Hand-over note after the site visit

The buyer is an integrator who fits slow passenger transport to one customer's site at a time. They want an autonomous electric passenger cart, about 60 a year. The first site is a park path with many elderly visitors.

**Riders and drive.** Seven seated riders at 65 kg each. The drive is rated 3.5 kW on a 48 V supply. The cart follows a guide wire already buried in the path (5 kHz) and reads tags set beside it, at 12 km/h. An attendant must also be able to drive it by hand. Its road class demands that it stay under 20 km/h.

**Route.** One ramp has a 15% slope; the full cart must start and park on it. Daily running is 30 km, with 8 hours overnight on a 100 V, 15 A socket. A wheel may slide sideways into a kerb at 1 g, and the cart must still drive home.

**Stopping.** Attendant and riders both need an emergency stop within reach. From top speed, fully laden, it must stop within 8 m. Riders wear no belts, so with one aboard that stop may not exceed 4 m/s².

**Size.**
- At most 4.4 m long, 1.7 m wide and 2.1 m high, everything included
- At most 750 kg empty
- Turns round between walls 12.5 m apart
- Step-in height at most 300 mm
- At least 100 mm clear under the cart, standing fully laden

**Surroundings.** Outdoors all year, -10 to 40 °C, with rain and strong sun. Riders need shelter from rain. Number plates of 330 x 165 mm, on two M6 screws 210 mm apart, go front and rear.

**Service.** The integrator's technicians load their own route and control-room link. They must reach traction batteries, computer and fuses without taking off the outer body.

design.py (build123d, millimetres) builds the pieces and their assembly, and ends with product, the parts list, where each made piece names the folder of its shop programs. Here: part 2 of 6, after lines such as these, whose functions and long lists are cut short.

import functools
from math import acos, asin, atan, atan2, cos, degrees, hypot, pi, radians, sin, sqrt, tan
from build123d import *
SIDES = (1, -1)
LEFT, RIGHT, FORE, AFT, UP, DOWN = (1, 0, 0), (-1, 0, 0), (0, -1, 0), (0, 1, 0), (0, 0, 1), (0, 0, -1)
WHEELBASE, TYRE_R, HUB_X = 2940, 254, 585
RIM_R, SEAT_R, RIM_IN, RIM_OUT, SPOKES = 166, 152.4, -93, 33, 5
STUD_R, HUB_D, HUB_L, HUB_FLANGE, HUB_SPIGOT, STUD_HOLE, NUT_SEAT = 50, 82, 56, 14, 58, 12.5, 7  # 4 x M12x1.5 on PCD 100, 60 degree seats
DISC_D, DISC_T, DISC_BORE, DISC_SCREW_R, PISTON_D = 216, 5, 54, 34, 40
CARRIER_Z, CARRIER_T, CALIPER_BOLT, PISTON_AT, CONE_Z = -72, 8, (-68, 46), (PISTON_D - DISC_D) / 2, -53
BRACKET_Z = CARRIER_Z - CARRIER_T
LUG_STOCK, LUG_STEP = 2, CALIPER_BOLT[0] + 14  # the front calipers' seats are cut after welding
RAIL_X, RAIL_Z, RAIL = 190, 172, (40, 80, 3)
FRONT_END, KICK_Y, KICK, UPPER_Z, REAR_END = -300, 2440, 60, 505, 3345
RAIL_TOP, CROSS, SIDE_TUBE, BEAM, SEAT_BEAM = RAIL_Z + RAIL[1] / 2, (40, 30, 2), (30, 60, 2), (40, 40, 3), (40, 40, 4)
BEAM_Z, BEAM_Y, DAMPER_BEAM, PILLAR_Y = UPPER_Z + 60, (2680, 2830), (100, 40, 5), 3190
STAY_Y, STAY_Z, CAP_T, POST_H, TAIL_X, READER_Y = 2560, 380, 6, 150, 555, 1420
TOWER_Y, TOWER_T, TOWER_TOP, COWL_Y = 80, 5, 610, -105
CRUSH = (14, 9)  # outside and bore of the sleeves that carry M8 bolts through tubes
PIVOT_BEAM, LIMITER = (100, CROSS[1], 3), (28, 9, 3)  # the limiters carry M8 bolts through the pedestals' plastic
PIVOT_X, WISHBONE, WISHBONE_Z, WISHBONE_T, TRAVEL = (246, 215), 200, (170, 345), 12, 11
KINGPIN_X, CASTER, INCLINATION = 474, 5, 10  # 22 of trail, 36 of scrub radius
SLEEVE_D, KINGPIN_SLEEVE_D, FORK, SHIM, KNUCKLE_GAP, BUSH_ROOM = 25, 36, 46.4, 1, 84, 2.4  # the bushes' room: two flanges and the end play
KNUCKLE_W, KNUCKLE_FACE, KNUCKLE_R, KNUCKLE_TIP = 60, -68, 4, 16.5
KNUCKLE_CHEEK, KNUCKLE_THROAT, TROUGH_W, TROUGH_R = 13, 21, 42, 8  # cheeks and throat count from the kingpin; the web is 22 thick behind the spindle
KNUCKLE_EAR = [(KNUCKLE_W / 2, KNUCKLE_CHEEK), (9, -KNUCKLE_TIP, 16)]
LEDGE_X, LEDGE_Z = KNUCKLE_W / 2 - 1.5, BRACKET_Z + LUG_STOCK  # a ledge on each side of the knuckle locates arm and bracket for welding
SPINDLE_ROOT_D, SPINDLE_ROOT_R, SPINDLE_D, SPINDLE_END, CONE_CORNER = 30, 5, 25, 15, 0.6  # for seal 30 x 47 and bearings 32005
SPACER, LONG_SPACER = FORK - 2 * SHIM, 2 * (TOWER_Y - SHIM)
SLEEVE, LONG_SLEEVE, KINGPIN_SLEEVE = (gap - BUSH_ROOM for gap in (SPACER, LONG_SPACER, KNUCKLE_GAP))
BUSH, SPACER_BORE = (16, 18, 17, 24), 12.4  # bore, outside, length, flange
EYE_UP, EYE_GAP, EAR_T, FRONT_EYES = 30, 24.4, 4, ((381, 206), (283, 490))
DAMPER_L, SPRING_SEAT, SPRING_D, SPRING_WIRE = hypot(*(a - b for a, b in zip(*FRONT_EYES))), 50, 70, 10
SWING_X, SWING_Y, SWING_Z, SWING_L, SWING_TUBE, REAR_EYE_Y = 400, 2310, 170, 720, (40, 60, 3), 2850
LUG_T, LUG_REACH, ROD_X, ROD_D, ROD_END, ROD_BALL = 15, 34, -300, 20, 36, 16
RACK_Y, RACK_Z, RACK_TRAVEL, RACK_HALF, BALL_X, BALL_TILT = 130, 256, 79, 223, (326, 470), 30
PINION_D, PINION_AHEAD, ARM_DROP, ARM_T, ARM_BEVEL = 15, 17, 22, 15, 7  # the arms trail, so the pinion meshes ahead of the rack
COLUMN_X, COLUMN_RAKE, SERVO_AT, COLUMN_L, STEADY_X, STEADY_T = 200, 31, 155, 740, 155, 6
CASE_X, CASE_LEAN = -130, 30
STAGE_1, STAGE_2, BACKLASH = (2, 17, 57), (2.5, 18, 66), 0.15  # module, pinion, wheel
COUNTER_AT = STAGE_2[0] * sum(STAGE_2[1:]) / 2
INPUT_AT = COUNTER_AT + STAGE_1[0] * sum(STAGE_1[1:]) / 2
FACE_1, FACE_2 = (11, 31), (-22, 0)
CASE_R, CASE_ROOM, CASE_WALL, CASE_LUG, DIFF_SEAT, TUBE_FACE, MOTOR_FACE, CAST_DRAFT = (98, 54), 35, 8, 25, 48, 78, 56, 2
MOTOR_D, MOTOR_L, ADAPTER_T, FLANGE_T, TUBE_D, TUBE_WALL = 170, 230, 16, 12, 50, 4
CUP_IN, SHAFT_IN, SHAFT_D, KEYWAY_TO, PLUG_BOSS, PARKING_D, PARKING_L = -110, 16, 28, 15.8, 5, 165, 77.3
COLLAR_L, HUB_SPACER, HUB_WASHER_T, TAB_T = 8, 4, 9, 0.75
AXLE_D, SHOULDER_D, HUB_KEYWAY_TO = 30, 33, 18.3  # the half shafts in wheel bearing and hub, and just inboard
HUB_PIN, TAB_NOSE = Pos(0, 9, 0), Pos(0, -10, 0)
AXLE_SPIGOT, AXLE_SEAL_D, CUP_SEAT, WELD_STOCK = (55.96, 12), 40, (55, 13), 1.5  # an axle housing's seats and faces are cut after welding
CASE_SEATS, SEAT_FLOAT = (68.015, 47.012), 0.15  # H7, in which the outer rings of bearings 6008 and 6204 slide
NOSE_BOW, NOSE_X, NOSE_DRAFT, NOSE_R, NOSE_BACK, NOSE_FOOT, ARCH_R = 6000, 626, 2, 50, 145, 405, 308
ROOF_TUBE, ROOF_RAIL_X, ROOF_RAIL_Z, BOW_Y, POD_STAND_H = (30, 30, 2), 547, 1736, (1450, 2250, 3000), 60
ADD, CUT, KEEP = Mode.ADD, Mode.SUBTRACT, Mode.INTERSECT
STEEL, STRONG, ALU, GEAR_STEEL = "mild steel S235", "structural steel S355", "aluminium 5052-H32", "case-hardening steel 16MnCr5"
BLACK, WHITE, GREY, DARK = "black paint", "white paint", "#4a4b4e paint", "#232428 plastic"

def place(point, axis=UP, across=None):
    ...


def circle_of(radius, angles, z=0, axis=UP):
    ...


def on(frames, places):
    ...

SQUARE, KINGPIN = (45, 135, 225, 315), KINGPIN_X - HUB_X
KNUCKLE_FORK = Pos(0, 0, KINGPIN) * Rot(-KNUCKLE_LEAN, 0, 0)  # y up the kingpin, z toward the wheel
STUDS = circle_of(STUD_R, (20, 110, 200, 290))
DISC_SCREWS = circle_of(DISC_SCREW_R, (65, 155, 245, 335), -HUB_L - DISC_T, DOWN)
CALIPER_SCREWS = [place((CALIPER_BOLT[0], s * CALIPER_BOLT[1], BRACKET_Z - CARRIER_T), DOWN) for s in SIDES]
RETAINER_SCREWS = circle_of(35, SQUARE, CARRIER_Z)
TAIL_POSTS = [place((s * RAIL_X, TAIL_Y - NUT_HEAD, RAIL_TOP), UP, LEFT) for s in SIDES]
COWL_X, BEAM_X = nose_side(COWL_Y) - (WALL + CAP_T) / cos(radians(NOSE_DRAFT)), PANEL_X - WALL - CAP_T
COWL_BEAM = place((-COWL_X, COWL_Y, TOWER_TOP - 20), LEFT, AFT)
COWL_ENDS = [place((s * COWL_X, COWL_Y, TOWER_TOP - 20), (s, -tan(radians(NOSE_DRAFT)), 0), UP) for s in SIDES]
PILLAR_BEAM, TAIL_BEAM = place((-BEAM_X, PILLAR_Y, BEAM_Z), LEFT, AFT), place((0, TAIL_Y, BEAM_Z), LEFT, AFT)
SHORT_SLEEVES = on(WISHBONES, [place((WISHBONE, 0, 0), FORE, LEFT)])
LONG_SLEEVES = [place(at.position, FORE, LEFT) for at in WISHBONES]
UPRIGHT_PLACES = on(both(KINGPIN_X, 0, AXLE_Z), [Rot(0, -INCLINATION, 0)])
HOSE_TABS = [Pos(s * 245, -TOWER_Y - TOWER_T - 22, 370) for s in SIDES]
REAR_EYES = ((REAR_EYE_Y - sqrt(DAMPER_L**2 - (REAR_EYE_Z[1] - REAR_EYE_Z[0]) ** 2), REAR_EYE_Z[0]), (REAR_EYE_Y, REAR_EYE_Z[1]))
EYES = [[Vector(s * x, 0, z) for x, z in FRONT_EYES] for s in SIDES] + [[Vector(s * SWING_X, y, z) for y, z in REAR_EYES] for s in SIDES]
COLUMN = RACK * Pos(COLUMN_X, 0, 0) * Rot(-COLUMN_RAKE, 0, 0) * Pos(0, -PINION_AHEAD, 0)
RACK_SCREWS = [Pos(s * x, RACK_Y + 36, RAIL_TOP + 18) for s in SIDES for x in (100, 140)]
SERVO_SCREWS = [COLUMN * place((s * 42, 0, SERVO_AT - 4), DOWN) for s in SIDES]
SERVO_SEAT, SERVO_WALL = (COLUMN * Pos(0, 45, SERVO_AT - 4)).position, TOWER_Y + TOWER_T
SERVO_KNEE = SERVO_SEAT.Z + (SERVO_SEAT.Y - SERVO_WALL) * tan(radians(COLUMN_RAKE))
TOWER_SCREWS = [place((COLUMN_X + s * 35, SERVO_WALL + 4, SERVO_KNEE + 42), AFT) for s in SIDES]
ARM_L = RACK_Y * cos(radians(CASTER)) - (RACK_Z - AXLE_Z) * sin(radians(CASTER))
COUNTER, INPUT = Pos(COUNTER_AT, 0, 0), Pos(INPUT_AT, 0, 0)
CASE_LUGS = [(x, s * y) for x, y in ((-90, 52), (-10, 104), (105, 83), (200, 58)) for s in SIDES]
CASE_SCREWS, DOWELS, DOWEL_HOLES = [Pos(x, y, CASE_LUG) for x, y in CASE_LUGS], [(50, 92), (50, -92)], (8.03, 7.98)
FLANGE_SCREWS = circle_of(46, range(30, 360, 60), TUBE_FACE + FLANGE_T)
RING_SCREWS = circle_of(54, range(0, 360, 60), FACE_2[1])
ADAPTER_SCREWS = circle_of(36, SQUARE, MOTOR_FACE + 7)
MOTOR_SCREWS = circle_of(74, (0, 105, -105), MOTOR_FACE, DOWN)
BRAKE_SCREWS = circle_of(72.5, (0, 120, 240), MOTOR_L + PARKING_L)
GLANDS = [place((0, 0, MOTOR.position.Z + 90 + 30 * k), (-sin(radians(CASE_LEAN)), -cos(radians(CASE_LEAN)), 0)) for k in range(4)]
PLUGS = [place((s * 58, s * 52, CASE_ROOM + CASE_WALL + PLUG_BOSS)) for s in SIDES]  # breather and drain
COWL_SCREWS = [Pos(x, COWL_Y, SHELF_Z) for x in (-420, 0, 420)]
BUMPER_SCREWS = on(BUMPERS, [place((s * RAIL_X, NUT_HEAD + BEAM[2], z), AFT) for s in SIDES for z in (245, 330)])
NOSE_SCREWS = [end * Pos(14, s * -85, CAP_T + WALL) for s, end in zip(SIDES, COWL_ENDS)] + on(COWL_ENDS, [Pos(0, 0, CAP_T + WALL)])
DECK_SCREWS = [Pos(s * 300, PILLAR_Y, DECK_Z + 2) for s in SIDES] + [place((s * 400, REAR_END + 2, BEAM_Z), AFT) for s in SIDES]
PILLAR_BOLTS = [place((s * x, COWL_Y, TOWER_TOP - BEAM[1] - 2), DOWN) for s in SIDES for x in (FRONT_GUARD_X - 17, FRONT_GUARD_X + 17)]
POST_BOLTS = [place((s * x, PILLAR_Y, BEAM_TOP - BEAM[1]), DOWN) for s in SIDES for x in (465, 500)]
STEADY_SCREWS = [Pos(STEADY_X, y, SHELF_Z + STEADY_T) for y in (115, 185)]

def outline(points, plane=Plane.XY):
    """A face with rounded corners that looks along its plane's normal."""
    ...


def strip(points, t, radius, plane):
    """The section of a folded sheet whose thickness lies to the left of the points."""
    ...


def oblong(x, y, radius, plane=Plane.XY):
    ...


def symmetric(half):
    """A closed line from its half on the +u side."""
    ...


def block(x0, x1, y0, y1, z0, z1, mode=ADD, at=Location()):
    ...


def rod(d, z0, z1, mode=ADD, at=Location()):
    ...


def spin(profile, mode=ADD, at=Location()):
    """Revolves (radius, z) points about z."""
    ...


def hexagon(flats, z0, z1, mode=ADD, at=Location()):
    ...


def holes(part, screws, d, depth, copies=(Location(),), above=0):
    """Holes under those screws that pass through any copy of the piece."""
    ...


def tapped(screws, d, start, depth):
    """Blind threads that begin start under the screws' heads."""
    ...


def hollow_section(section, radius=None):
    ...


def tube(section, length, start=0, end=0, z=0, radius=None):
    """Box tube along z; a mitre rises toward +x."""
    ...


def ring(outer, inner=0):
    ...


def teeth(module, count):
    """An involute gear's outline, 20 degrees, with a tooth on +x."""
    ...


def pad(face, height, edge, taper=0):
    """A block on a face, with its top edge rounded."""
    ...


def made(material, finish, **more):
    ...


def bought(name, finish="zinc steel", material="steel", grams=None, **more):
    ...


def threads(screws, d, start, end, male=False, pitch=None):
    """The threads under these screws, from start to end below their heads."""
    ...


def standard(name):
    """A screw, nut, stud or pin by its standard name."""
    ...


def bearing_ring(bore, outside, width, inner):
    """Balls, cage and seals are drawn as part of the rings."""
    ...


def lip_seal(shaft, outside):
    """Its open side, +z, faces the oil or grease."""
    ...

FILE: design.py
@made(STEEL, BLACK)
def make_tail_post():
    with BuildPart() as p:
        tube(BEAM, UPPER_Z - RAIL[1] / 2 - RAIL_TOP)
        holes(p, BUMPER_SCREWS, 7, BEAM[2], TAIL_POSTS)
        holes(p, BUMPER_SCREWS, 13, 0, TAIL_POSTS, BEAM[0])
    return p.part


@made(STRONG, BLACK)
def make_seat_beam():
    with BuildPart() as p:
        tube(SEAT_BEAM, 930, z=-465)
    return p.part


@made(STRONG, BLACK)
def make_damper_beam():
    """Overhangs the rails to the rear dampers, at 50 MPa laden."""
    with BuildPart() as p:
        tube(DAMPER_BEAM, 930, z=-465)
    return p.part


@made(STEEL, BLACK)
def make_pillar_beam():
    with BuildPart() as p:
        tube(BEAM, 2 * BEAM_X)
        holes(p, POST_BOLTS, CRUSH[0], 50, [PILLAR_BEAM])
    return p.part


@made(STEEL, BLACK)
def make_tail_beam():
    with BuildPart() as p:
        tube(BEAM, 2 * TAIL_X, z=-TAIL_X)
        holes(p, DECK_SCREWS[2:], 9, 10, [TAIL_BEAM])
    return p.part


@made(STEEL, BLACK)
def make_panel_stay():
    with BuildPart() as p:
        length = BEAM_X - RAIL_X - RAIL[0] / 2
        tube(BEAM, length, z=-length)
    return p.part


@made(STEEL, BLACK)
def make_beam_cap():
    with BuildPart() as p:
        extrude(oblong(*BEAM[:2], 6), CAP_T)
        rod(6, 0, CAP_T, CUT)
    return p.part


@made(STEEL, BLACK)
def make_cowl_beam():
    with BuildPart() as p:
        tube(BEAM, 2 * COWL_X, -NOSE_DRAFT, NOSE_DRAFT)
        holes(p, PILLAR_BOLTS, CRUSH[0], 45, [COWL_BEAM])
        holes(p, COWL_SCREWS, 9, 10, [COWL_BEAM])
    return p.part


@made(STEEL, BLACK)
def make_cowl_cap():
    with BuildPart() as p:
        extrude(outline([(-20, 22, 5), (-20, -22, 5), (2, -97, 8), (24, -97, 8), (20, 22, 5)]), CAP_T)
        holes(p, [NOSE_SCREWS[0], NOSE_SCREWS[2]], 6, 10, COWL_ENDS[:1])
    return p.part


@made(STRONG, BLACK)
def make_tower_plate():
    edge, top = RAIL_X + RAIL[0] / 2 + 0.2, RAIL_TOP
    with BuildPart() as p:
        half = [(0, top), (edge, top), (edge, 142), (272, 142, 20), (272, 390, 60), (335, 470, 40), (335, TOWER_TOP, 8), (0, TOWER_TOP)]
        extrude(outline(symmetric(half), Plane.XZ), TOWER_T / 2, both=True)
        extrude(Pos(0, 0, 365) * oblong(290, 230, 40, Plane.XZ), TOWER_T, both=True, mode=CUT)
        rod(12.2, -TOWER_T, TOWER_T, CUT, LONG_SLEEVES)
        rod(30, -TOWER_T, TOWER_T, CUT, [place(top, FORE) for _, top in EYES[:2]])
        holes(p, TOWER_SCREWS, 9, 100)
    return p.part


@made(STRONG, BLACK)
def make_tower_top():
    with BuildPart() as p:
        extrude(oblong(660, 2 * TOWER_Y, 2), 8)
        extrude(oblong(460, 90, 30), 8, mode=CUT)
    return p.part


@made(STEEL, BLACK)
def make_hose_tab():
    """Where a front brake pipe ends and its hose begins."""
    with BuildPart() as p:
        extrude(outline(symmetric([(14, -14, 10), (18, -HOSE_TABS[0].position.Y - TOWER_Y - TOWER_T)])), -2)
        rod(10, -2, 0, CUT)
    return p.part


@made(STRONG, BLACK)
def make_column_shelf():
    """Under the bulkhead's shelf; it carries the column's steady."""
    with BuildPart() as p:
        extrude(Pos(STEADY_X, 0, TOWER_TOP - 12) * outline(symmetric([(30, SERVO_WALL), (30, 200, 8)])), 12)
        holes(p, STEADY_SCREWS, 6, 25)
    return p.part


@made(STEEL, BLACK)
def make_rack_plate():
    with BuildPart() as p:
        extrude(Pos(0, RACK_Y + 20, RAIL_TOP) * oblong(2 * RAIL_X + 20, 70, 6), 8)
        holes(p, RACK_SCREWS, 8, 20)
    return p.part


@made(STEEL, BLACK)
def make_servo_bracket():
    with BuildPart() as p:
        extrude(strip([(SERVO_WALL, SERVO_KNEE + 60), (SERVO_WALL, SERVO_KNEE), (SERVO_SEAT.Y, SERVO_SEAT.Z)], 4, 5, Plane.YZ.offset(COLUMN_X)), 56, both=True)
        holes(p, TOWER_SCREWS, 9, 4)
        rod(40, SERVO_AT - 5, SERVO_AT + 1, CUT, COLUMN)
        holes(p, SERVO_SCREWS, 9, 5, above=1)
    return p.part


def ear(length, depth, eye, shoulder):
    """The side of a fork about a pin along x; its foot lies depth under the pin."""
    return outline([(-length / 2, -depth), (length / 2, -depth), (length / 2, shoulder - depth), (eye, eye, eye - 2), (-eye, eye, eye - 2), (-length / 2, shoulder - depth)], Plane.YZ)


@made(STEEL, BLACK)
def make_fork_ear():
    with BuildPart() as p:
        extrude(ear(36, EYE_UP, 15, 6), EAR_T / 2, both=True)
        rod(10.2, -EAR_T, EAR_T, CUT, place((0, 0, 0), LEFT))
    return p.part


@made(STEEL, BLACK)
def make_swing_hanger():
    """As long as the pivot beam's flat underside, so that it bears under both of its walls."""
    x, depth, length = FORK / 2 + EAR_T, RAIL_TOP - SWING_Z, PIVOT_BEAM[0] - 4 * PIVOT_BEAM[2]
    with BuildPart() as p:
        extrude(strip([(-x, 18), (-x, -depth), (x, -depth), (x, 18)], EAR_T, EAR_T, Plane.XZ), length / 2, both=True)
        extrude(ear(length, depth, 18, 10), x, both=True, mode=KEEP)
        rod(12.2, -x, x, CUT, place((0, 0, 0), LEFT))
    return p.part


@made(STRONG, BLACK, threads=threads([Location()], 12, -ROD_BALL / 2 - LUG_T, -ROD_BALL / 2))
def make_rod_lug():
    """About a ball of the lateral rod, which hangs under it."""
    with BuildPart() as p:
        extrude(outline([(LUG_REACH, -32), (LUG_REACH, 32), (-16, 14, 14), (-16, -14, 14)], Plane.XY.offset(ROD_BALL / 2)), LUG_T)
        rod(12, 0, ROD_BALL + LUG_T, CUT)
    return p.part


def tube_plug(section, head, depth):
    """Its ribs, which grip the tube, are drawn smooth."""
    w, h, wall = section
    with BuildPart() as p:
        add(pad(oblong(w, h, 2 * wall), head, 1.6))
        extrude(hollow_section((w - 2 * wall + 0.06, h - 2 * wall + 0.06, 1.5), wall + 0.03), -depth)
    return p.part


@bought("tube end plug or cap, plug for tube 30 x 30 x 1-2.5", "black plastic", "polyethylene", 4.9)
def make_roof_tube_plug():
    return tube_plug(ROOF_TUBE, 4, 13)


@bought("tube end plug or cap, plug for tube 60 x 30 x 1-2.5", "black plastic", "polyethylene", 11.1)
def make_side_tube_plug():
    return tube_plug((SIDE_TUBE[1], SIDE_TUBE[0], SIDE_TUBE[2]), 5, 17)


@bought("tube end plug or cap, plug for tube 40 x 40 x 3-4", "black plastic", "polyethylene", 9)
def make_beam_plug():
    return tube_plug(BEAM, 5, 13)


@bought("tube end plug or cap, plug for tube 60 x 40 x 3-4", "black plastic", "polyethylene", 14)
def make_swing_arm_plug():
    return tube_plug(SWING_TUBE, 5, 13)


@bought("blind rivet nut M6, thin countersunk head, sheet 0.5-3, steel", material="zinc steel", grams=3.4, threads=threads([Location()], 6, 7.4, 13.9))
def make_flush_nut():
    """Its head, sunk in the hole's edge, and its folded collar are left off."""
    with BuildPart() as p:
        spin([(3.2, 0), (4.48, 0), (4.48, -13.9), (3, -13.9), (3, -7.4), (3.2, -7.4)])
    return p.part


# ======== Front suspension: equal wishbones, upright and kingpin

def wishbone(window):
    start, end = SLEEVE_D / 2, WISHBONE - SLEEVE_D / 2
    half = [(start, 72), (150, 72, 40), (178, 20, 6), (end, 20)]
    with BuildPart() as p:
        extrude(outline(half + [(q[0], -q[1], *q[2:]) for q in half[::-1]]), WISHBONE_T / 2, both=True)
        extrude(outline([(30, -44, 12), (window, -44, 43), (window, 44, 43), (30, 44, 12)]), WISHBONE_T, both=True, mode=CUT)
    return p.part


@made(STRONG, BLACK)
def make_lower_wishbone():
    return wishbone(112)


@made(STRONG, BLACK)
def make_upper_wishbone():
    return wishbone(172)


def sleeve(outside, bore, length):
    with BuildPart() as p:
        extrude(ring(outside, bore), length / 2, both=True)
    return p.part


@made(STEEL, BLACK)
def make_long_sleeve():
    return sleeve(SLEEVE_D, BUSH[1], LONG_SLEEVE)


@made(STEEL, BLACK)
def make_short_sleeve():
    return sleeve(SLEEVE_D, BUSH[1], SLEEVE)


@made(STEEL, BLACK)
def make_kingpin_sleeve():
    return sleeve(KINGPIN_SLEEVE_D, BUSH[1], KINGPIN_SLEEVE)


@made("alloy steel 42CrMo4", "zinc steel")
def make_long_spacer():
    """A pivot bolt, at 60 N m, clamps its spacer; the bushes turn on it with 0.4 of end play."""
    return sleeve(BUSH[0], SPACER_BORE, LONG_SPACER)


@made("alloy steel 42CrMo4", "zinc steel")
def make_short_spacer():
    return sleeve(BUSH[0], SPACER_BORE, SPACER)


@bought("shim washer 12 x 24 x 1, hardened stainless steel", "stainless steel", "stainless steel 420", 2.6)
def make_pivot_shim():
    """One at each end of a spacer; stocked from 0.3 to 2 thick, to fill what the welded or folded fork measures."""
    return sleeve(BUSH[3], 12.2, SHIM)


@made(STEEL, BLACK)
def make_short_crush_sleeve():
    return sleeve(*CRUSH, CROSS[1])


@made(STEEL, BLACK)
def make_long_crush_sleeve():
    return sleeve(*CRUSH, BEAM[1])


@bought("flanged plain bush 16 x 18 x 17, flange 24, plastic", "dark grey plastic", "filled pa6 with solid lubricant", 1.6)
def make_pivot_bush():
    bore, outside, length, flange = (v / 2 for v in BUSH)
    with BuildPart() as p:
        spin([(bore + 0.03, 1), (flange, 1), (flange, 0), (outside, 0), (outside, 1.8 - 2 * length), (outside - 0.3, 1 - 2 * length), (bore + 0.03, 1 - 2 * length)])
    return p.part


@made(STRONG, BLACK)
def make_upright():
    """About the kingpin's middle; it leans inward, and the kingpin's sleeve is welded on its back, leaning aft."""
    y, back = FORK / 2 + 5, -KINGPIN_SLEEVE_D / 2
    low, high = ((UPRIGHT_PLACES[0].inverse() * at).position for at in SHORT_SLEEVES[::2])
    with BuildPart() as p:
        extrude(strip([(low.X - 16, -y), (back, -y), (back, y), (low.X - 16, y)], 5, 6, Plane.XY.offset(low.Z - 18)), high.Z - low.Z + 36)
        rod(12.2, -y, y, CUT, [place(pivot, FORE) for pivot in (low, high)])
    return p.part


def caliper_bracket(root):
    """Two lugs either side of the caliper's piston, on a root that is given by its half."""
    x, y = CALIPER_BOLT
    half = [*root, (x + 10, y + 13, 14), (x - 12, y + 13, 10), (x - 12, y - 11, 8), (x + 8, 18, 12)]
    extrude(outline(half + [(u, -v, *r) for u, v, *r in half[::-1]], Plane.XY.offset(BRACKET_Z)), -CARRIER_T)
    rod(10.5, 0, -CARRIER_T, CUT, CALIPER_SCREWS)


@made("alloy steel 42CrMo4", BLACK)
def make_knuckle():
    """Fork and spindle in one piece, of quenched and tempered plate; the ears stand square to the kingpin, whose sleeve lies in a trough of the web."""
    root, seat, gap = SPINDLE_ROOT_D / 2, SPINDLE_D / 2, KNUCKLE_GAP / 2
    with BuildPart() as p:
        extrude(KNUCKLE_FORK * outline(symmetric([(KNUCKLE_W / 2, 80), *KNUCKLE_EAR]), Plane.XZ), gap + CARRIER_T, both=True)
        split(bisect_by=Plane.XY.offset(KNUCKLE_FACE), keep=Keep.BOTTOM)
        extrude(KNUCKLE_FORK * outline(symmetric([(gap, -2 * KNUCKLE_TIP), (gap, KNUCKLE_CHEEK, KNUCKLE_R)]), Plane.YZ), KNUCKLE_W, both=True, mode=CUT)
        add(KNUCKLE_FORK * pad(oblong(TROUGH_W, KNUCKLE_GAP, TROUGH_R), KNUCKLE_THROAT, KNUCKLE_R), mode=CUT)
        for s in SIDES:
            block(s * LEDGE_X, s * KNUCKLE_W, -KNUCKLE_GAP, KNUCKLE_GAP, KINGPIN - KNUCKLE_TIP, LEDGE_Z, CUT)
        spin([(0, KNUCKLE_FACE), (root, KNUCKLE_FACE), (root, CONE_Z - 1), (root - 0.5, CONE_Z), (seat, CONE_Z, CONE_CORNER), (seat, -2), (seat - 1, -1),
              (8.8, -1), (8.8, 2), (10, 2), (10, SPINDLE_END - 1.5), (8.5, SPINDLE_END), (0, SPINDLE_END)])
        fillet(p.edges().filter_by(GeomType.CIRCLE).filter_by_position(Axis.Z, KNUCKLE_FACE - 1, KNUCKLE_FACE + 1), SPINDLE_ROOT_R)
        rod(16.03, -gap - CARRIER_T, gap + CARRIER_T, CUT, KNUCKLE_FORK * place((0, 0, 0), AFT))
    return p.part


@made(STRONG, BLACK)
def make_front_caliper_bracket():
    """Stands on the knuckle's front face, against its ledge, with a 5 mm fillet weld all round; its lugs are then faced to the spindle's bearing shoulder."""
    with BuildPart() as p:
        caliper_bracket([(-LEDGE_X, 24), (-36, 24, 10)])
        extrude(p.faces().sort_by(Axis.Z)[-1], LUG_STOCK)
        block(-DISC_D / 2, LUG_STEP, -DISC_D / 2, DISC_D / 2, BRACKET_Z, BRACKET_Z + LUG_STOCK, CUT)
    return p.part


@made(STRONG, BLACK)
def make_steering_arm():
    """Bevelled on both sides and welded through to the knuckle's rear face, with 5 mm fillets over it; its heel meets the upright as a lock stop, well short of dead centre."""
    side, web, ledge, x, y = KNUCKLE_W / 2, KNUCKLE_FACE - KINGPIN, LEDGE_Z - KINGPIN, BALL_X[1] - KINGPIN_X, ARM_L
    with BuildPart() as p:
        extrude(outline([(ledge, LEDGE_X), (ledge, side), (web, side), (web, 82, 30), (x + 10, y + 22, 14), (x - 21, y + 4, 14), (3, 80, 30), (-4, 58, 6), (17.5, LEDGE_X)]), ARM_T / 2, both=True)
        for s in SIDES:
            extrude(outline([(LEDGE_X, s * ARM_T / 2), (LEDGE_X + ARM_BEVEL, s * ARM_T / 2), (LEDGE_X, s * (ARM_T / 2 - ARM_BEVEL))], Plane.YZ), web, mode=CUT)
        rod(10.2, -ARM_T, ARM_T, CUT, Pos(x, y, 0))
    return p.part


@bought("hexagon bolt ISO 4014 M12x190 10.9", grams=185, threads=threads([Location()], 12, 166, 190, True))
def make_long_pivot_bolt():
    return standard("ISO4014 M12x190")


@bought("hexagon bolt ISO 4014 M12x75 10.9", grams=82, threads=threads([Location()], 12, 52, 75, True))
def make_short_pivot_bolt():
    return standard("ISO4014 M12x75")


@bought("hexagon bolt ISO 4014 M10x45 10.9", grams=38, threads=threads([Location()], 10, 29, 45, True))
def make_eye_bolt():
    return standard("ISO4014 M10x45")


def shoulder_screw(d, length, thread, threaded, head):
    """The shoulder's end lies on z = 0."""
    r, top = thread / 2, length + head[1]
    with BuildPart() as p:
        spin([(0, top), (head[0] / 2, top), (head[0] / 2, length), (d / 2, length), (d / 2, 0.3), (d / 2 - 0.3, 0), (0.78 * r, 0), (0.78 * r, -2.8), (r, -2.8), (r, -threaded), (0, -threaded)])
        hexagon(d / 2, top - 0.6 * head[1], top, CUT)
    return p.part


@bought("shoulder screw 16 x 100, M12, ISO 7379, 12.9", "blackened steel", grams=205, threads=threads([Location()], 12, 2.8, 18, True))
def make_kingpin():
    return shoulder_screw(BUSH[0], KNUCKLE_GAP + 2 * CARRIER_T, 12, 18, (24, 10))


def eye_drop(angle):
    """How much longer a front damper is with the wishbones lowered by this angle."""
    (x, z), top = FRONT_EYES
    arm = Vector(x - PIVOT_X[0], z - WISHBONE_Z[0]).rotate(Axis.Z, -angle)
    return hypot(PIVOT_X[0] + arm.X - top[0], WISHBONE_Z[0] + arm.Y - top[1]) - DAMPER_L


def swing_for(stroke):
    """The swing arms' angle that lengthens a rear damper by stroke; positive lifts the axle."""
    (y0, z0), (y1, z1) = ((y - SWING_Y, z - SWING_Z) for y, z in REAR_EYES)
    a, b = hypot(y0, z0), hypot(y1, z1)
    return degrees(atan2(z1, y1) - atan2(z0, y0) - acos((a * a + b * b - (DAMPER_L + stroke) ** 2) / (2 * a * b)))


BUMP, DROOP, PISTON_Z = eye_drop(-TRAVEL), eye_drop(TRAVEL), 125
DAMPER = "coil-over oil damper, 300 eye to eye, 53 stroke, with end stops, rubber bump stop and adjustable preload, "
FRONT_DAMPER, REAR_DAMPER = DAMPER + "spring 80 N/mm", DAMPER + "dual-rate spring 50 and, from the empty cart's load on, 170 N/mm"


def damper_eye(z):
    rod(28, -12, 12, at=place((0, 0, z), LEFT))
    rod(10.1, -12, 12, CUT, place((0, 0, z), LEFT))


def damper_body():
    with BuildPart() as p:
        spin([(0, 10), (8, 10), (8, 30), (19, 36), (19, SPRING_SEAT - 4), (36, SPRING_SEAT - 4), (36, SPRING_SEAT), (24, SPRING_SEAT), (24, SPRING_SEAT + 8), (19, SPRING_SEAT + 8), (19, 180), (0, 180)])
        rod(32, PISTON_Z + BUMP, PISTON_Z + 12 + DROOP, CUT)
        rod(12.1, PISTON_Z, 180, CUT)
        damper_eye(0)
    return p.part


def damper_rod():
    seat = DAMPER_L - SPRING_SEAT
    with BuildPart() as p:
        spin([(0, PISTON_Z), (15.95, PISTON_Z), (15.95, PISTON_Z + 12), (6, PISTON_Z + 12), (6, seat - 8), (24, seat - 8), (24, seat), (36, seat), (36, seat + 4), (8, seat + 10), (8, DAMPER_L - 10), (0, DAMPER_L - 10)])
        damper_eye(DAMPER_L)
    return p.part


def road_spring():
    """Drawn as the room that its coils take."""
    with BuildPart() as p:
        extrude(ring(SPRING_D, SPRING_D - 2 * SPRING_WIRE), DAMPER_L - 2 * SPRING_SEAT)
    return p.part


def bump_stop():
    """It meets the damper's body 8 before the end of the stroke."""
    top, tip = DAMPER_L - SPRING_SEAT - 8, 180 - BUMP - 8
    with BuildPart() as p:
        spin([(6, tip), (13, tip, 4), (18, top), (6, top)])
    return p.part


@bought(FRONT_DAMPER, BLACK, grams=750)
def make_damper_body():
    return damper_body()


@bought(FRONT_DAMPER, "chrome", grams=400)
def make_damper_rod():
    return damper_rod()


@bought(FRONT_DAMPER, BLACK, "spring steel", 1050)
def make_road_spring():
    return road_spring()


@bought(FRONT_DAMPER, "black rubber", "rubber", 30)
def make_bump_stop():
    return bump_stop()


@bought(REAR_DAMPER, BLACK, grams=750)
def make_rear_damper_body():
    return damper_body()


@bought(REAR_DAMPER, "chrome", grams=400)
def make_rear_damper_rod():
    return damper_rod()


@bought(REAR_DAMPER, BLACK, "spring steel", 1350)
def make_rear_road_spring():
    return road_spring()


@bought(REAR_DAMPER, "black rubber", "rubber", 30)
def make_rear_bump_stop():
    return bump_stop()


# ======== Hubs, brakes and wheels

def hub_blank(core):
    r, back = HUB_D / 2, -HUB_L - DISC_T
    spin([*core, (DISC_BORE / 2 - 0.5, back), (DISC_BORE / 2, back + 0.5), (DISC_BORE / 2, -HUB_L), (r, -HUB_L), (r, -HUB_FLANGE), (64, -HUB_FLANGE), (64, 0), (HUB_SPIGOT / 2, 0), (HUB_SPIGOT / 2, 5), (HUB_SPIGOT / 2 - 1, 6)])
    rod(STUD_HOLE, -HUB_FLANGE, 0, CUT, STUDS)
    tapped(DISC_SCREWS, 8, DISC_T, 14)


@made("steel C45", "zinc steel")
def make_front_hub():
    back, seat = -HUB_L - DISC_T, 46.98 / 2  # N7
    with BuildPart() as p:  # seats for two 32005 taper roller bearings, their seal and their cap
        hub_blank([(24, 6), (seat, 5.5), (seat, -15), (20.5, -15), (20.5, CONE_Z + 15), (seat, CONE_Z + 15), (seat, back + 0.5), (24, back)])
    return p.part


@made("steel C45", "zinc steel")
def make_rear_hub():
    nose = BRACKET_Z + HUB_SPACER
    with BuildPart() as p:  # keyways for two DIN 6885 keys 8 x 7
        hub_blank([(22, 6), (22, 0), (AXLE_D / 2, 0), (AXLE_D / 2, nose + 0.5), (AXLE_D / 2 + 0.5, nose), (22.5, nose), (23, nose + 0.5), (23, -HUB_L - DISC_T)])
        block(-HUB_KEYWAY_TO, HUB_KEYWAY_TO, -4, 4, nose, 0, CUT)
    return p.part


@made(STEEL, "steel")
def make_bearing_spacer():
    """The axle nut clamps both cones on it; it is faced to leave them 0.05 of end play."""
    return sleeve(31, 25.4, -CONE_Z - 30)


HUB_BEARING, RACEWAY = "taper roller bearing 32005, 25 x 47 x 15", ((18.7, 0), (22, 11.5))  # 32 kN static, against 8.5 kN in a laden bend


@bought(HUB_BEARING, "steel", grams=74)
def make_hub_bearing_inner():
    """Rollers and cage are drawn as part of the cone."""
    with BuildPart() as p:
        spin([(12.5, 0), *((r - 0.03, z) for r, z in RACEWAY), (17.5, 13), (17.5, 15), (12.5 + CONE_CORNER, 15), (12.5, 15 - CONE_CORNER)])
    return p.part


@bought(HUB_BEARING, "steel", grams=36)
def make_hub_bearing_outer():
    with BuildPart() as p:
        spin([*RACEWAY, (23.5, 11.5), (23.5, 0)])
    return p.part


@bought("rotary shaft seal 30 x 47 x 7, type A, nbr", "black rubber", "rubber", 15)
def make_hub_seal():
    return lip_seal(30, 47)


@bought("hub grease cap 47 mm, pressed steel", grams=22)
def make_grease_cap():
    with BuildPart() as p:
        spin([(22.7, 0), (23, 0), (23.53, 1), (23.53, 6), (25, 6), (25, 7.6), (23.5, 7.6), (23.5, 17.5, 4), (0, 17.5), (0, 16.7), (22.7, 16.7, 3.2)])
    return p.part


@made("stainless steel 420", "stainless steel")
def make_brake_disc():
    with BuildPart() as p:
        extrude(Pos(0, 0, -HUB_L - DISC_T) * ring(DISC_D, DISC_BORE + 0.3), DISC_T)
        holes(p, DISC_SCREWS, 8.5, DISC_T)
        rod(16, -HUB_L - DISC_T, -HUB_L, CUT, circle_of(55, range(20, 380, 45)))
    return p.part

@bought("hydraulic disc brake caliper with pads, 40 mm piston, two M10 lugs 92 apart, port M10x1", "#55585c paint", "aluminium", 1000, threads=threads(CALIPER_SCREWS, 10, CARRIER_T, CARRIER_T + 18))
def make_caliper():
    (x, y), rim = CALIPER_BOLT, -DISC_D / 2
    with BuildPart() as p:
        extrude(outline([(x, -36, 8), (x, 36, 8), (rim - 12, 36, 14), (rim - 22, 0, 90), (rim - 12, -36, 14)], Plane.XY.offset(CARRIER_Z)), 32)
        for s in SIDES:
            extrude(outline([(x + 12, s * (y + 12), 11), (x - 11, s * (y + 12), 11), (x - 26, s * 26), (x + 6, s * 26, 6)], Plane.XY.offset(BRACKET_Z)), 18)
        rod(PISTON_D + 8, CARRIER_Z - 26, CARRIER_Z, at=Pos(PISTON_AT, 0, 0))
        rod(DISC_D + 4, -HUB_L - DISC_T - 0.3, -HUB_L + 0.3, CUT)
        holes(p, CALIPER_SCREWS, 10, CARRIER_T + 18)
    return p.part


@bought("socket head screw ISO 4762 M10x25 10.9", grams=26, threads=threads([Location()], 10, 0, 25, True))
def make_caliper_screw():
    """At 60 N m, on bare faces."""
    return standard("ISO4762 M10x25")


@bought("all-metal lock nut M20x1.5, thin, class 05", grams=36, threads=threads([Location()], 20, 0, -10, False, 1.5))
def make_axle_nut():
    return standard("ISO4035 M20x1.5")


@bought("wheel stud M12x1.5 x 42, class 10.9, headed, with knurl for a 12.5 hole", grams=44, threads=threads([Location()], 12, -28, 0, True, 1.5))
def make_wheel_stud():
    """Its knurl, which bites into the hub, is drawn smooth."""
    knurl = STUD_HOLE / 2 + 0.03
    with BuildPart() as p:
        spin([(0, -HUB_FLANGE - 4), (8.5, -HUB_FLANGE - 4), (8.5, -HUB_FLANGE), (knurl, -HUB_FLANGE), (knurl, -4), (6, -3), (6, 27), (5, 28), (0, 28)])
    return p.part


def cone_seat(r):
    """A point of a wheel nut's 60 degree seat."""
    return r, NUT_SEAT + (r - 7) * tan(radians(60))


@bought("wheel nut M12x1.5, 60 degree cone, 19 across flats, class 10", grams=24, threads=threads([Location()], 12, -24, -cone_seat(7.3)[1], False, 1.5))
def make_wheel_nut():
    with BuildPart() as p:
        hexagon(19, NUT_SEAT, 24)
        spin([(6, cone_seat(7.3)[1]), cone_seat(7.3), cone_seat(11.5), (11.5, 22.8), (9.4, 24), (6, 24)], KEEP)
    return p.part


WHEEL = "alloy wheel 12 x 4J, 4 x 100, 60 degree nut seats, with tubeless tyre 145/70 R12"


@bought(WHEEL, "aluminium", "aluminium", 4300)
def make_wheel():
    lip_in, lip_out = RIM_IN + 12, RIM_OUT - 12
    with BuildPart() as p:
        spin([(RIM_R, RIM_IN), (RIM_R, lip_in), (SEAT_R, lip_in), (SEAT_R, lip_in + 22), (141, lip_in + 34), (141, lip_out - 34), (SEAT_R, lip_out - 22), (SEAT_R, lip_out), (RIM_R, lip_out), (RIM_R, RIM_OUT, 3),
              (157, RIM_OUT, 3), (149, RIM_OUT - 10, 4), (142, 8, 4), (118, 14, 60), (70, 22, 80), (31, 20), (29, 26, 3), (0, 27), (0, 22), (HUB_SPIGOT / 2 + 0.1, 19), (HUB_SPIGOT / 2 + 0.1, 0), (68, 0), (76, 6),
              (135, -8, 6), (135, lip_in + 32), (147, lip_in + 19), (148, RIM_IN + 7), (158, RIM_IN)])
        for k in range(SPOKES):
            spoke = Rot(0, 0, 360 * k / SPOKES + 172) * Pos(0, 0, -12)
            extrude(spoke * outline([(90, -3.5, 3), (132, -6, 4), (132, 6, 4), (90, 3.5, 3)]), 45, mode=CUT)
            extrude(spoke * Rot(0, 0, 180 / SPOKES) * outline([(64, 0, 22), (120, -59, 7), (139, 0, 100), (120, 59, 7)]), 45, mode=CUT)
        for stud in STUDS:
            spin([(0, 0), (7, 0), cone_seat(7), cone_seat(11), (14, cone_seat(11)[1]), (14, 30), (0, 30)], CUT, stud)
    return p.part


@bought(WHEEL, "#26262a rubber", "rubber", 5200)
def make_tyre():
    middle, bead = (RIM_IN + RIM_OUT) / 2, (RIM_OUT - RIM_IN) / 2 - 12
    half = [(TYRE_R, 66, 20), (205, 75, 70), (RIM_R + 3, bead + 11), (RIM_R + 1, bead), (SEAT_R, bead), (SEAT_R, bead - 12), (172, bead - 8, 10), (205, 66, 40), (TYRE_R - 12, 56, 20)]
    with BuildPart() as p:
        spin([(q[0], middle + q[1], *q[2:]) for q in half] + [(q[0], middle - q[1], *q[2:]) for q in half[::-1]])
        for z in (-34, -12, 12, 34):
            extrude(Pos(0, 0, middle + z) * ring(2 * TYRE_R + 2, 2 * TYRE_R - 12), 3, both=True, mode=CUT)
    return p.part


# ======== Transaxle, which runs in gear oil

def case_face(grow=0, z=0):
    """The hull of the differential's circle and the input shaft's."""
    (big, small), slope = (r + grow for r in CASE_R), (CASE_R[0] - CASE_R[1]) / INPUT_AT
    rise = sqrt(1 - slope**2)
    a, b = ([(x + r * slope, s * r * rise, z) for s in SIDES] for x, r in ((0, big), (INPUT_AT, small)))
    return Face(Wire([Edge.make_three_point_arc(a[0], (-big, 0, z), a[1]), Edge.make_line(a[1], b[1]), Edge.make_three_point_arc(b[1], (INPUT_AT + small, 0, z), b[0]), Edge.make_line(b[0], a[0])]))


def case_outside(stock=0):
    """Both halves come from one pattern; stock stands on the faces that are machined."""
    top, lean = CASE_ROOM + CASE_WALL, tan(radians(CAST_DRAFT))
    with BuildPart() as p:
        add(pad(case_face(stock * lean, -stock), top + stock, 6, CAST_DRAFT))
        r, lugs_at = 12 + stock * lean, [Pos(x, y, -stock) * Rot(0, 0, degrees(atan2(y, x - min(max(x, 0), INPUT_AT)))) for x, y in CASE_LUGS + DOWELS]
        extrude([at * Pos(-8, 0, 0) * oblong(2 * r + 16, 2 * r, r - 1) for at in lugs_at], CASE_LUG + 2 + stock, taper=CAST_DRAFT)
        fillet([e for e in p.edges(Select.NEW) if e.center().Z > 1], 3)
        add(pad(Pos(COUNTER_AT, 0, top - 1) * oblong(140, 62, 8), MOTOR_FACE - top, 4, 3 * CAST_DRAFT))
        fillet(p.edges(Select.NEW), 3)
        spin([(0, top - 1), (69, top - 1), (69, top), (65, top, 4), (57 - stock / 4, TUBE_FACE + stock), (0, TUBE_FACE + stock)])
        spin([(0, top - 1), (45.5, top - 1), (45 - stock * lean, MOTOR_FACE + stock), (0, MOTOR_FACE + stock)], at=INPUT)
        for at in PLUGS:
            spin([(0, -PLUG_BOSS - 1), (12, -PLUG_BOSS - 1), (11, 2, 1), (0, 2)], at=at)
    return p.part


def case_room(stock=0):
    with BuildPart() as p:
        add(pad(case_face(stock * tan(radians(CAST_DRAFT)) - CASE_WALL, -stock), CASE_ROOM + stock, 4, CAST_DRAFT))
        spin([(0, CASE_ROOM - 1), (48, CASE_ROOM - 1), (46, DIFF_SEAT - 1, 3), (0, DIFF_SEAT - 1)])
    return p.part


BEARING_SEATS = [(CASE_SEATS[0], DIFF_SEAT - 1, DIFF_SEAT + 15 + SEAT_FLOAT, Location()), *((CASE_SEATS[1], CASE_ROOM, CASE_ROOM + 14 + SEAT_FLOAT, at) for at in (COUNTER, INPUT))]


def case_half(dowel):
    add(case_outside())
    add(case_room(), mode=CUT)
    for d, mouth, floor, at in BEARING_SEATS:
        spin([(0, mouth), (d / 2 + 1, mouth), (d / 2, mouth + 1), (d / 2, floor), (0, floor)], CUT, at)
    rod(56, DIFF_SEAT, TUBE_FACE, CUT)
    rod(34, 0, CASE_ROOM + 15, CUT, [COUNTER, INPUT])
    tapped(FLANGE_SCREWS, 8, FLANGE_T, 15)
    rod(dowel, 0, CASE_LUG + 2, CUT, [Pos(*q) for q in DOWELS])


@made("aluminium A356", "aluminium")
def make_left_case():
    with BuildPart() as p:
        case_half(DOWEL_HOLES[0])
        rod(34, 0, MOTOR_FACE, CUT, INPUT)
        holes(p, CASE_SCREWS, 9, CASE_LUG)
        rod(14, 0, 30, CUT, CASE_SCREWS)
        holes(p, on([INPUT], ADAPTER_SCREWS), 8, 30)
    return p.part


@made("aluminium A356", "aluminium")
def make_right_case():
    with BuildPart() as p:
        case_half(DOWEL_HOLES[1])
        holes(p, CASE_SCREWS, 8, CASE_LUG, above=2)
        holes(p, PLUGS, 10, CASE_WALL + PLUG_BOSS + 3)
        rod(24, 0, 3, CUT, PLUGS)
    return p.part


def sealing_plug():
    add(standard("ISO4017 M10x12"))
    rod(19, 0, 1.5)


@bought("magnetic drain plug M10 with captive sealing washer", grams=18, threads=threads([Location()], 10, 0, 12, True))
def make_drain_plug():
    with BuildPart() as p:
        sealing_plug()
    return p.part


@bought("gearbox breather and filler plug M10 with captive sealing washer", "brass", "brass", 20, threads=threads([Location()], 10, 0, 12, True))
def make_breather():
    with BuildPart() as p:
        sealing_plug()
        spin([(0, 6), (4, 6), (4, 12), (7, 12), (7, 20, 2), (0, 20)])
    return p.part


def keyway(radius, width, depth, z0, z1, mode=CUT, height=None):
    """A closed keyway, or its DIN 6885 key, on the +x side."""
    extrude(Pos(radius - depth, 0, (z0 + z1) / 2) * oblong(width, z1 - z0, width / 2, Plane.YZ), height or depth + 1, mode=mode)


def key(radius, width, height, depth, z0, z1):
    with BuildPart() as p:
        keyway(radius, width, depth, z0, z1, ADD, height)
    return p.part


JOURNAL, WHEEL_SEAT = 20.012 / 2, 25.04 / 2  # m5, s6
INPUT_END, INPUT_KEY, WHEEL_KEY, HUB_KEY = 112, (80, 108), (FACE_1[0] + 1, FACE_1[0] + 21), (-68, -5)


def journals(shoulder):
    """The 6204 journal and its shoulder at a shaft's -z end."""
    return [(0, -CASE_ROOM - 14), (9.5, -CASE_ROOM - 14), (JOURNAL, -CASE_ROOM - 13.5), (JOURNAL, -CASE_ROOM), (shoulder, -CASE_ROOM)]


@made(GEAR_STEEL, "steel")
def make_input_shaft():
    with BuildPart() as p:
        spin([*journals(13), (13, CASE_ROOM), (JOURNAL, CASE_ROOM), (JOURNAL, INPUT_KEY[0] - 8), (9, INPUT_KEY[0] - 5), (9, INPUT_END - 1), (8, INPUT_END), (0, INPUT_END)])
        extrude(Pos(0, 0, FACE_1[0] - 1) * teeth(*STAGE_1[:2]), FACE_1[1] - FACE_1[0] + 2)
        keyway(9, 6, 3.5, *INPUT_KEY)
    return p.part


@made(GEAR_STEEL, "steel")
def make_countershaft():
    with BuildPart() as p:
        spin([*journals(13), (13, FACE_2[0]), (16, FACE_2[0]), (16, FACE_1[0]), (WHEEL_SEAT, FACE_1[0]), (WHEEL_SEAT, CASE_ROOM - 1), (12, CASE_ROOM - 0.5), (JOURNAL, CASE_ROOM - 0.5), (JOURNAL, CASE_ROOM + 13.5), (9.5, CASE_ROOM + 14), (0, CASE_ROOM + 14)])
        extrude(Pos(0, 0, FACE_2[0]) * teeth(*STAGE_2[:2]), FACE_2[1] - FACE_2[0] + 2)
        keyway(12.5, 8, 4, *WHEEL_KEY)
    return p.part


@made(GEAR_STEEL, "steel")
def make_counter_wheel():
    with BuildPart() as p:
        extrude(Pos(0, 0, FACE_1[0]) * teeth(STAGE_1[0], STAGE_1[2]), FACE_1[1] - FACE_1[0])
        spin([(0, FACE_1[1]), (21, FACE_1[1]), (21, CASE_ROOM - 1), (14, CASE_ROOM - 1), (14, CASE_ROOM), (0, CASE_ROOM)])
        rod(25, FACE_1[0], CASE_ROOM, CUT)
        block(0, KEYWAY_TO, -4, 4, FACE_1[0], CASE_ROOM, CUT)
    return p.part


@made(GEAR_STEEL, "steel")
def make_ring_gear():
    with BuildPart() as p:
        extrude(Pos(0, 0, FACE_2[0]) * teeth(STAGE_2[0], STAGE_2[2]), FACE_2[1] - FACE_2[0])
        rod(88, *FACE_2, CUT)
        holes(p, RING_SCREWS, 9, FACE_2[1] - FACE_2[0])
    return p.part


@bought("parallel key 6 x 6 x 28, DIN 6885 A", "steel", grams=8)
def make_motor_key():
    return key(9, 6, 6, 3.5, *INPUT_KEY)


@bought("parallel key 8 x 7 x 20, DIN 6885 A, quenched and tempered", "steel", "alloy steel 42CrMo4", 8)
def make_wheel_key():
    return key(12.5, 8, 7, 4, *WHEEL_KEY)


@bought("parallel key 8 x 7 x 63, DIN 6885 A, quenched and tempered", "steel", "alloy steel 42CrMo4", 27)
def make_hub_key():
    return key(AXLE_D / 2, 8, 7, 4, *HUB_KEY)


DIFFERENTIAL, SHAFT_FLATS, FLAT_L = "bevel differential gearbox, carrier with two planets and two side gears", 19, 40


@bought(DIFFERENTIAL, "steel", grams=2100, threads=threads(RING_SCREWS, 8, 22, 32))
def make_differential_carrier():
    half = [(16.05, DIFF_SEAT + 15), (20, DIFF_SEAT + 15), (20, DIFF_SEAT), (24, DIFF_SEAT), (24, 44), (43.98, 34)]
    with BuildPart() as p:
        spin([*half, (43.98, FACE_2[0]), (63, FACE_2[0]), (63, FACE_2[0] - 10), (43.98, FACE_2[0] - 10), *((r, -z) for r, z in half[::-1]), (16.05, -30.1), (35, -30.1), (35, 30.1), (16.05, 30.1)])
        rod(14, -36, 36, at=place((0, 0, 0), LEFT))
        for way in (LEFT, RIGHT):
            spin([(0, 19), (13, 19), (21, 29), (16, 33), (0, 33)], at=place((0, 0, 0), way))
        holes(p, RING_SCREWS, 8, 32)
    return p.part


@bought(DIFFERENTIAL, "steel", grams=280)
def make_side_gear():
    with BuildPart() as p:
        spin([(0, 14), (18, 14), (28, 22), (24, 30), (16, 30), (16, DIFF_SEAT + 15), (0, DIFF_SEAT + 15)])
        spin([(0, 0), (12.525, 0), (12.525, SHAFT_IN + FLAT_L), (14.5, DIFF_SEAT + 15), (0, DIFF_SEAT + 15)], CUT)
        for s in SIDES:  # the flats' ramps turn the gear to suit the shaft
            extrude(outline(sided([(SHAFT_FLATS / 2 + 0.03, 14), (13, 14), (13, SHAFT_IN + FLAT_L - 1), (SHAFT_FLATS / 2 + 0.03, SHAFT_IN + FLAT_L - 6)], s), Plane.XZ), 9, both=True)
    return p.part


@bought("BEARING 6204")
def make_gear_bearing_inner():
    return bearing_ring(20, 47, 14, True)


@bought("BEARING 6204")
def make_gear_bearing_outer():
    return bearing_ring(20, 47, 14, False)


@bought("ball bearing 6008, 40 x 68 x 15", grams=70)
def make_carrier_bearing_inner():
    return bearing_ring(40, 68, 15, True)


@bought("ball bearing 6008, 40 x 68 x 15", grams=120)
def make_carrier_bearing_outer():
    return bearing_ring(40, 68, 15, False)


@bought("sealed ball bearing 6006-2RS, 30 x 55 x 13", grams=45)
def make_axle_bearing_inner():
    return bearing_ring(AXLE_D, *CUP_SEAT, True)


@bought("sealed ball bearing 6006-2RS, 30 x 55 x 13", grams=75)
def make_axle_bearing_outer():
    return bearing_ring(AXLE_D, *CUP_SEAT, False)


@bought("rotary shaft seal 20 x 35 x 7, type A, nbr", "black rubber", "rubber", 9)
def make_input_seal():
    return lip_seal(20, 35)


@bought("rotary shaft seal 28 x 40 x 7, type A, nbr", "black rubber", "rubber", 10)
def make_axle_seal():
    return lip_seal(SHAFT_D, AXLE_SEAL_D)


@made("aluminium 6061-T6", "aluminium")
def make_motor_adapter():
    z0, z1 = MOTOR_FACE, MOTOR_FACE + ADAPTER_T
    with BuildPart() as p:
        spin([(12, z0 - 4), (16.5, z0 - 4), (16.98, z0 - 3.5), (16.98, z0), (MOTOR_D / 2, z0), (MOTOR_D / 2, z1), (55, z1), (55, z1 + 3.5), (54.5, z1 + 4), (45, z1 + 4), (45, z0 + 7), (17.5, z0 + 7), (17.5, z0 + 0.5), (12, z0 + 0.5)])
        holes(p, ADAPTER_SCREWS, 9, 7)
        holes(p, MOTOR_SCREWS, 9, ADAPTER_T)
    return p.part


TRACTION_MOTOR = "AC traction motor 48 V 3.5 kW, 14 N m rated, 45 N m peak, 2400 rpm, with encoder and thermistor"
PARKING_BRAKE = "spring-applied parking brake 60 N m, 24 V, bore 30, with flange and release screws"


@bought(TRACTION_MOTOR, "#8b8e92 paint", "aluminium", 13500, threads=threads(MOTOR_SCREWS, 8, ADAPTER_T, ADAPTER_T + 16) + threads([Pos(0, 0, MOTOR_FACE + ADAPTER_T) * q for q in BRAKE_SCREWS], 8, PARKING_L, PARKING_L + 15))
def make_motor_stator():
    z0, r = MOTOR_FACE + ADAPTER_T, MOTOR_D / 2
    z1 = z0 + MOTOR_L
    with BuildPart() as p:
        spin([(55.02, z0), (r, z0), (r, z0 + 25), (r - 3, z0 + 25), (r - 3, z1 - 25), (r, z1 - 25), (r, z1, 6), (15.03, z1), (15.03, z1 - 20), (46, z1 - 20), (46, z0 + 30), (15.03, z0 + 30), (15.03, z0 + 10), (55.02, z0 + 10)])
        rod(14, r - 4, r + 14, at=GLANDS)
        holes(p, MOTOR_SCREWS, 8, ADAPTER_T + 18)
        holes(p, [Pos(0, 0, z0) * q for q in BRAKE_SCREWS], 8, PARKING_L + 17)
    return p.part


@bought(TRACTION_MOTOR, "steel", grams=7500)
def make_motor_rotor():
    z0 = MOTOR_FACE + ADAPTER_T
    z1 = z0 + MOTOR_L
    with BuildPart() as p:
        spin([(9.02, z0 + 4), (15, z0 + 4), (15, z0 + 30.1), (22, z0 + 30.1), (22, z0 + 40), (45.5, z0 + 40), (45.5, z1 - 30), (22, z1 - 30), (22, z1 - 20.1), (15, z1 - 20.1), (15, z1 + 44), (0, z1 + 44), (0, INPUT_END + 2), (9.02, INPUT_END + 2)])
        block(0, 11.8, -3, 3, z0, INPUT_END + 2, CUT)
        block(14, 18, -3.98, 3.98, z1 + 12, z1 + 40)
    return p.part


@bought(PARKING_BRAKE, grams=6960)
def make_parking_brake():
    r = PARKING_D / 2
    with BuildPart() as p:
        spin([(24.5, 0), (r, 0), (r, PARKING_L, 2), (24.5, PARKING_L), (24.5, 22.1), (66, 22.1), (66, 10.9), (24.5, 10.9)], at=Pos(0, 0, MOTOR_L))
        holes(p, BRAKE_SCREWS, 8.4, PARKING_L)
    return p.part


@bought(PARKING_BRAKE, "steel", grams=578)
def make_parking_disc():
    with BuildPart() as p:
        spin([(15.02, 11), (65, 11), (65, 22), (24, 22), (24, 41), (15.02, 41)], at=Pos(0, 0, MOTOR_L))
        block(0, 18.3, -4, 4, MOTOR_L, MOTOR_L + 41, CUT)
    return p.part


@made(STEEL, BLACK)
def make_axle_flange():
    z0, z1, end, r, bore = TUBE_FACE, TUBE_FACE + FLANGE_T, TUBE_FACE - AXLE_SPIGOT[1], AXLE_SPIGOT[0] / 2, AXLE_SEAL_D / 2
    with BuildPart() as p:
        spin([(bore, end), (r - 0.5, end), (r, end + 0.5), (r, z0), (57, z0), (57, z1), (TUBE_D / 2 + 0.1, z1), (TUBE_D / 2 + 0.1, z1 - 3), (15, z1 - 3), (15, end + 7), (bore, end + 7)])
        holes(p, FLANGE_SCREWS, 9, FLANGE_T)
    return p.part


@made(STEEL, BLACK)
def make_bearing_cup():
    z1, r, floor = BRACKET_Z, CUP_SEAT[0] / 2, BRACKET_Z - CUP_SEAT[1]
    with BuildPart() as p:
        spin([(TUBE_D / 2 + 0.1, CUP_IN), (42, CUP_IN), (42, z1), (r + 0.5, z1), (r, z1 - 0.5), (r, floor), (21, floor), (21, CUP_IN + 3), (TUBE_D / 2 + 0.1, CUP_IN + 3)])
        tapped(RETAINER_SCREWS, 8, CARRIER_T, 14)
    return p.part


def axle_span(s):
    """From the gear case's middle to a rear hub's face."""
    return HUB_X - s * CASE_X


def axle_tube(s):
    with BuildPart() as p:
        extrude(Pos(0, 0, CUP_IN + 3) * ring(TUBE_D, TUBE_D - 2 * TUBE_WALL), -(axle_span(s) + CUP_IN - TUBE_FACE - FLANGE_T + 6))
    return p.part


@made(STRONG, BLACK)
def make_left_axle_tube():
    return axle_tube(1)


@made(STRONG, BLACK)
def make_right_axle_tube():
    return axle_tube(-1)


SHOULDER_Z = BRACKET_Z - CUP_SEAT[1] - COLLAR_L


def half_shaft_line(s):
    """The hub screw clamps hub, spacer, bearing and collar against the 45 degree shoulder; the inner end passes clear through the seal, and a cone lifts its lip."""
    inner = SHAFT_IN - axle_span(s)
    return [(12, inner), (12.5, inner + 1), (12.5, inner + FLAT_L + 2), (SHAFT_D / 2, inner + FLAT_L + 8), (SHAFT_D / 2, SHOULDER_Z - 40), (SHOULDER_D / 2, SHOULDER_Z - 30),
            (SHOULDER_D / 2, SHOULDER_Z), (AXLE_D / 2, SHOULDER_Z + (SHOULDER_D - AXLE_D) / 2), (AXLE_D / 2, -2), (AXLE_D / 2 - 0.5, -1)]


def half_shaft(s):
    line = half_shaft_line(s)
    inner = line[0][1]
    with BuildPart() as p:
        spin([(0, inner), *line, (0, line[-1][1])])
        for t in SIDES:
            block(t * SHAFT_FLATS / 2, t * 13, -13, 13, inner, inner + FLAT_L, CUT)
        keyway(AXLE_D / 2, 8, 4, *HUB_KEY)
        keyway(-AXLE_D / 2 - 1, 8, 0, *HUB_KEY, height=5)
        tapped([Location()], 10, 1, 24)
        spin([(0, 0), (1.5, 0), (1.5, -8), (0, -8.9)], CUT, HUB_PIN)
    return p.part


@made("alloy steel 42CrMo4", "steel")
def make_left_half_shaft():
    return half_shaft(1)


@made("alloy steel 42CrMo4", "steel")
def make_right_half_shaft():
    return half_shaft(-1)


@made("alloy steel 42CrMo4", "steel")
def make_shaft_collar():
    """Seats on the shaft's shoulder, and widens it to the bearing's inner ring."""
    bore, seat, end = AXLE_D / 2 + 0.015, SHOULDER_D / 2, COLLAR_L / 2
    with BuildPart() as p:
        spin([(seat, -end), (18.5, -end), (18.5, end), (bore, end), (bore, seat - bore - end)])
    return p.part


@made("alloy steel 42CrMo4", "steel")
def make_hub_spacer():
    return sleeve(37, AXLE_D + 0.03, HUB_SPACER)


@made("alloy steel 42CrMo4", "zinc steel")
def make_hub_washer():
    """Bridges the hub's bore, and bears four times the screw's 25 kN. A pin clocks it on the shaft, and it takes the tab washer's nose."""
    with BuildPart() as p:
        spin([(5.25, 0), (21, 0), (21, HUB_WASHER_T - 1), (20, HUB_WASHER_T), (5.25, HUB_WASHER_T)])
        rod(3.3, 0, HUB_WASHER_T, CUT, HUB_PIN)
        rod(5, 0, HUB_WASHER_T, CUT, TAB_NOSE)
    return p.part
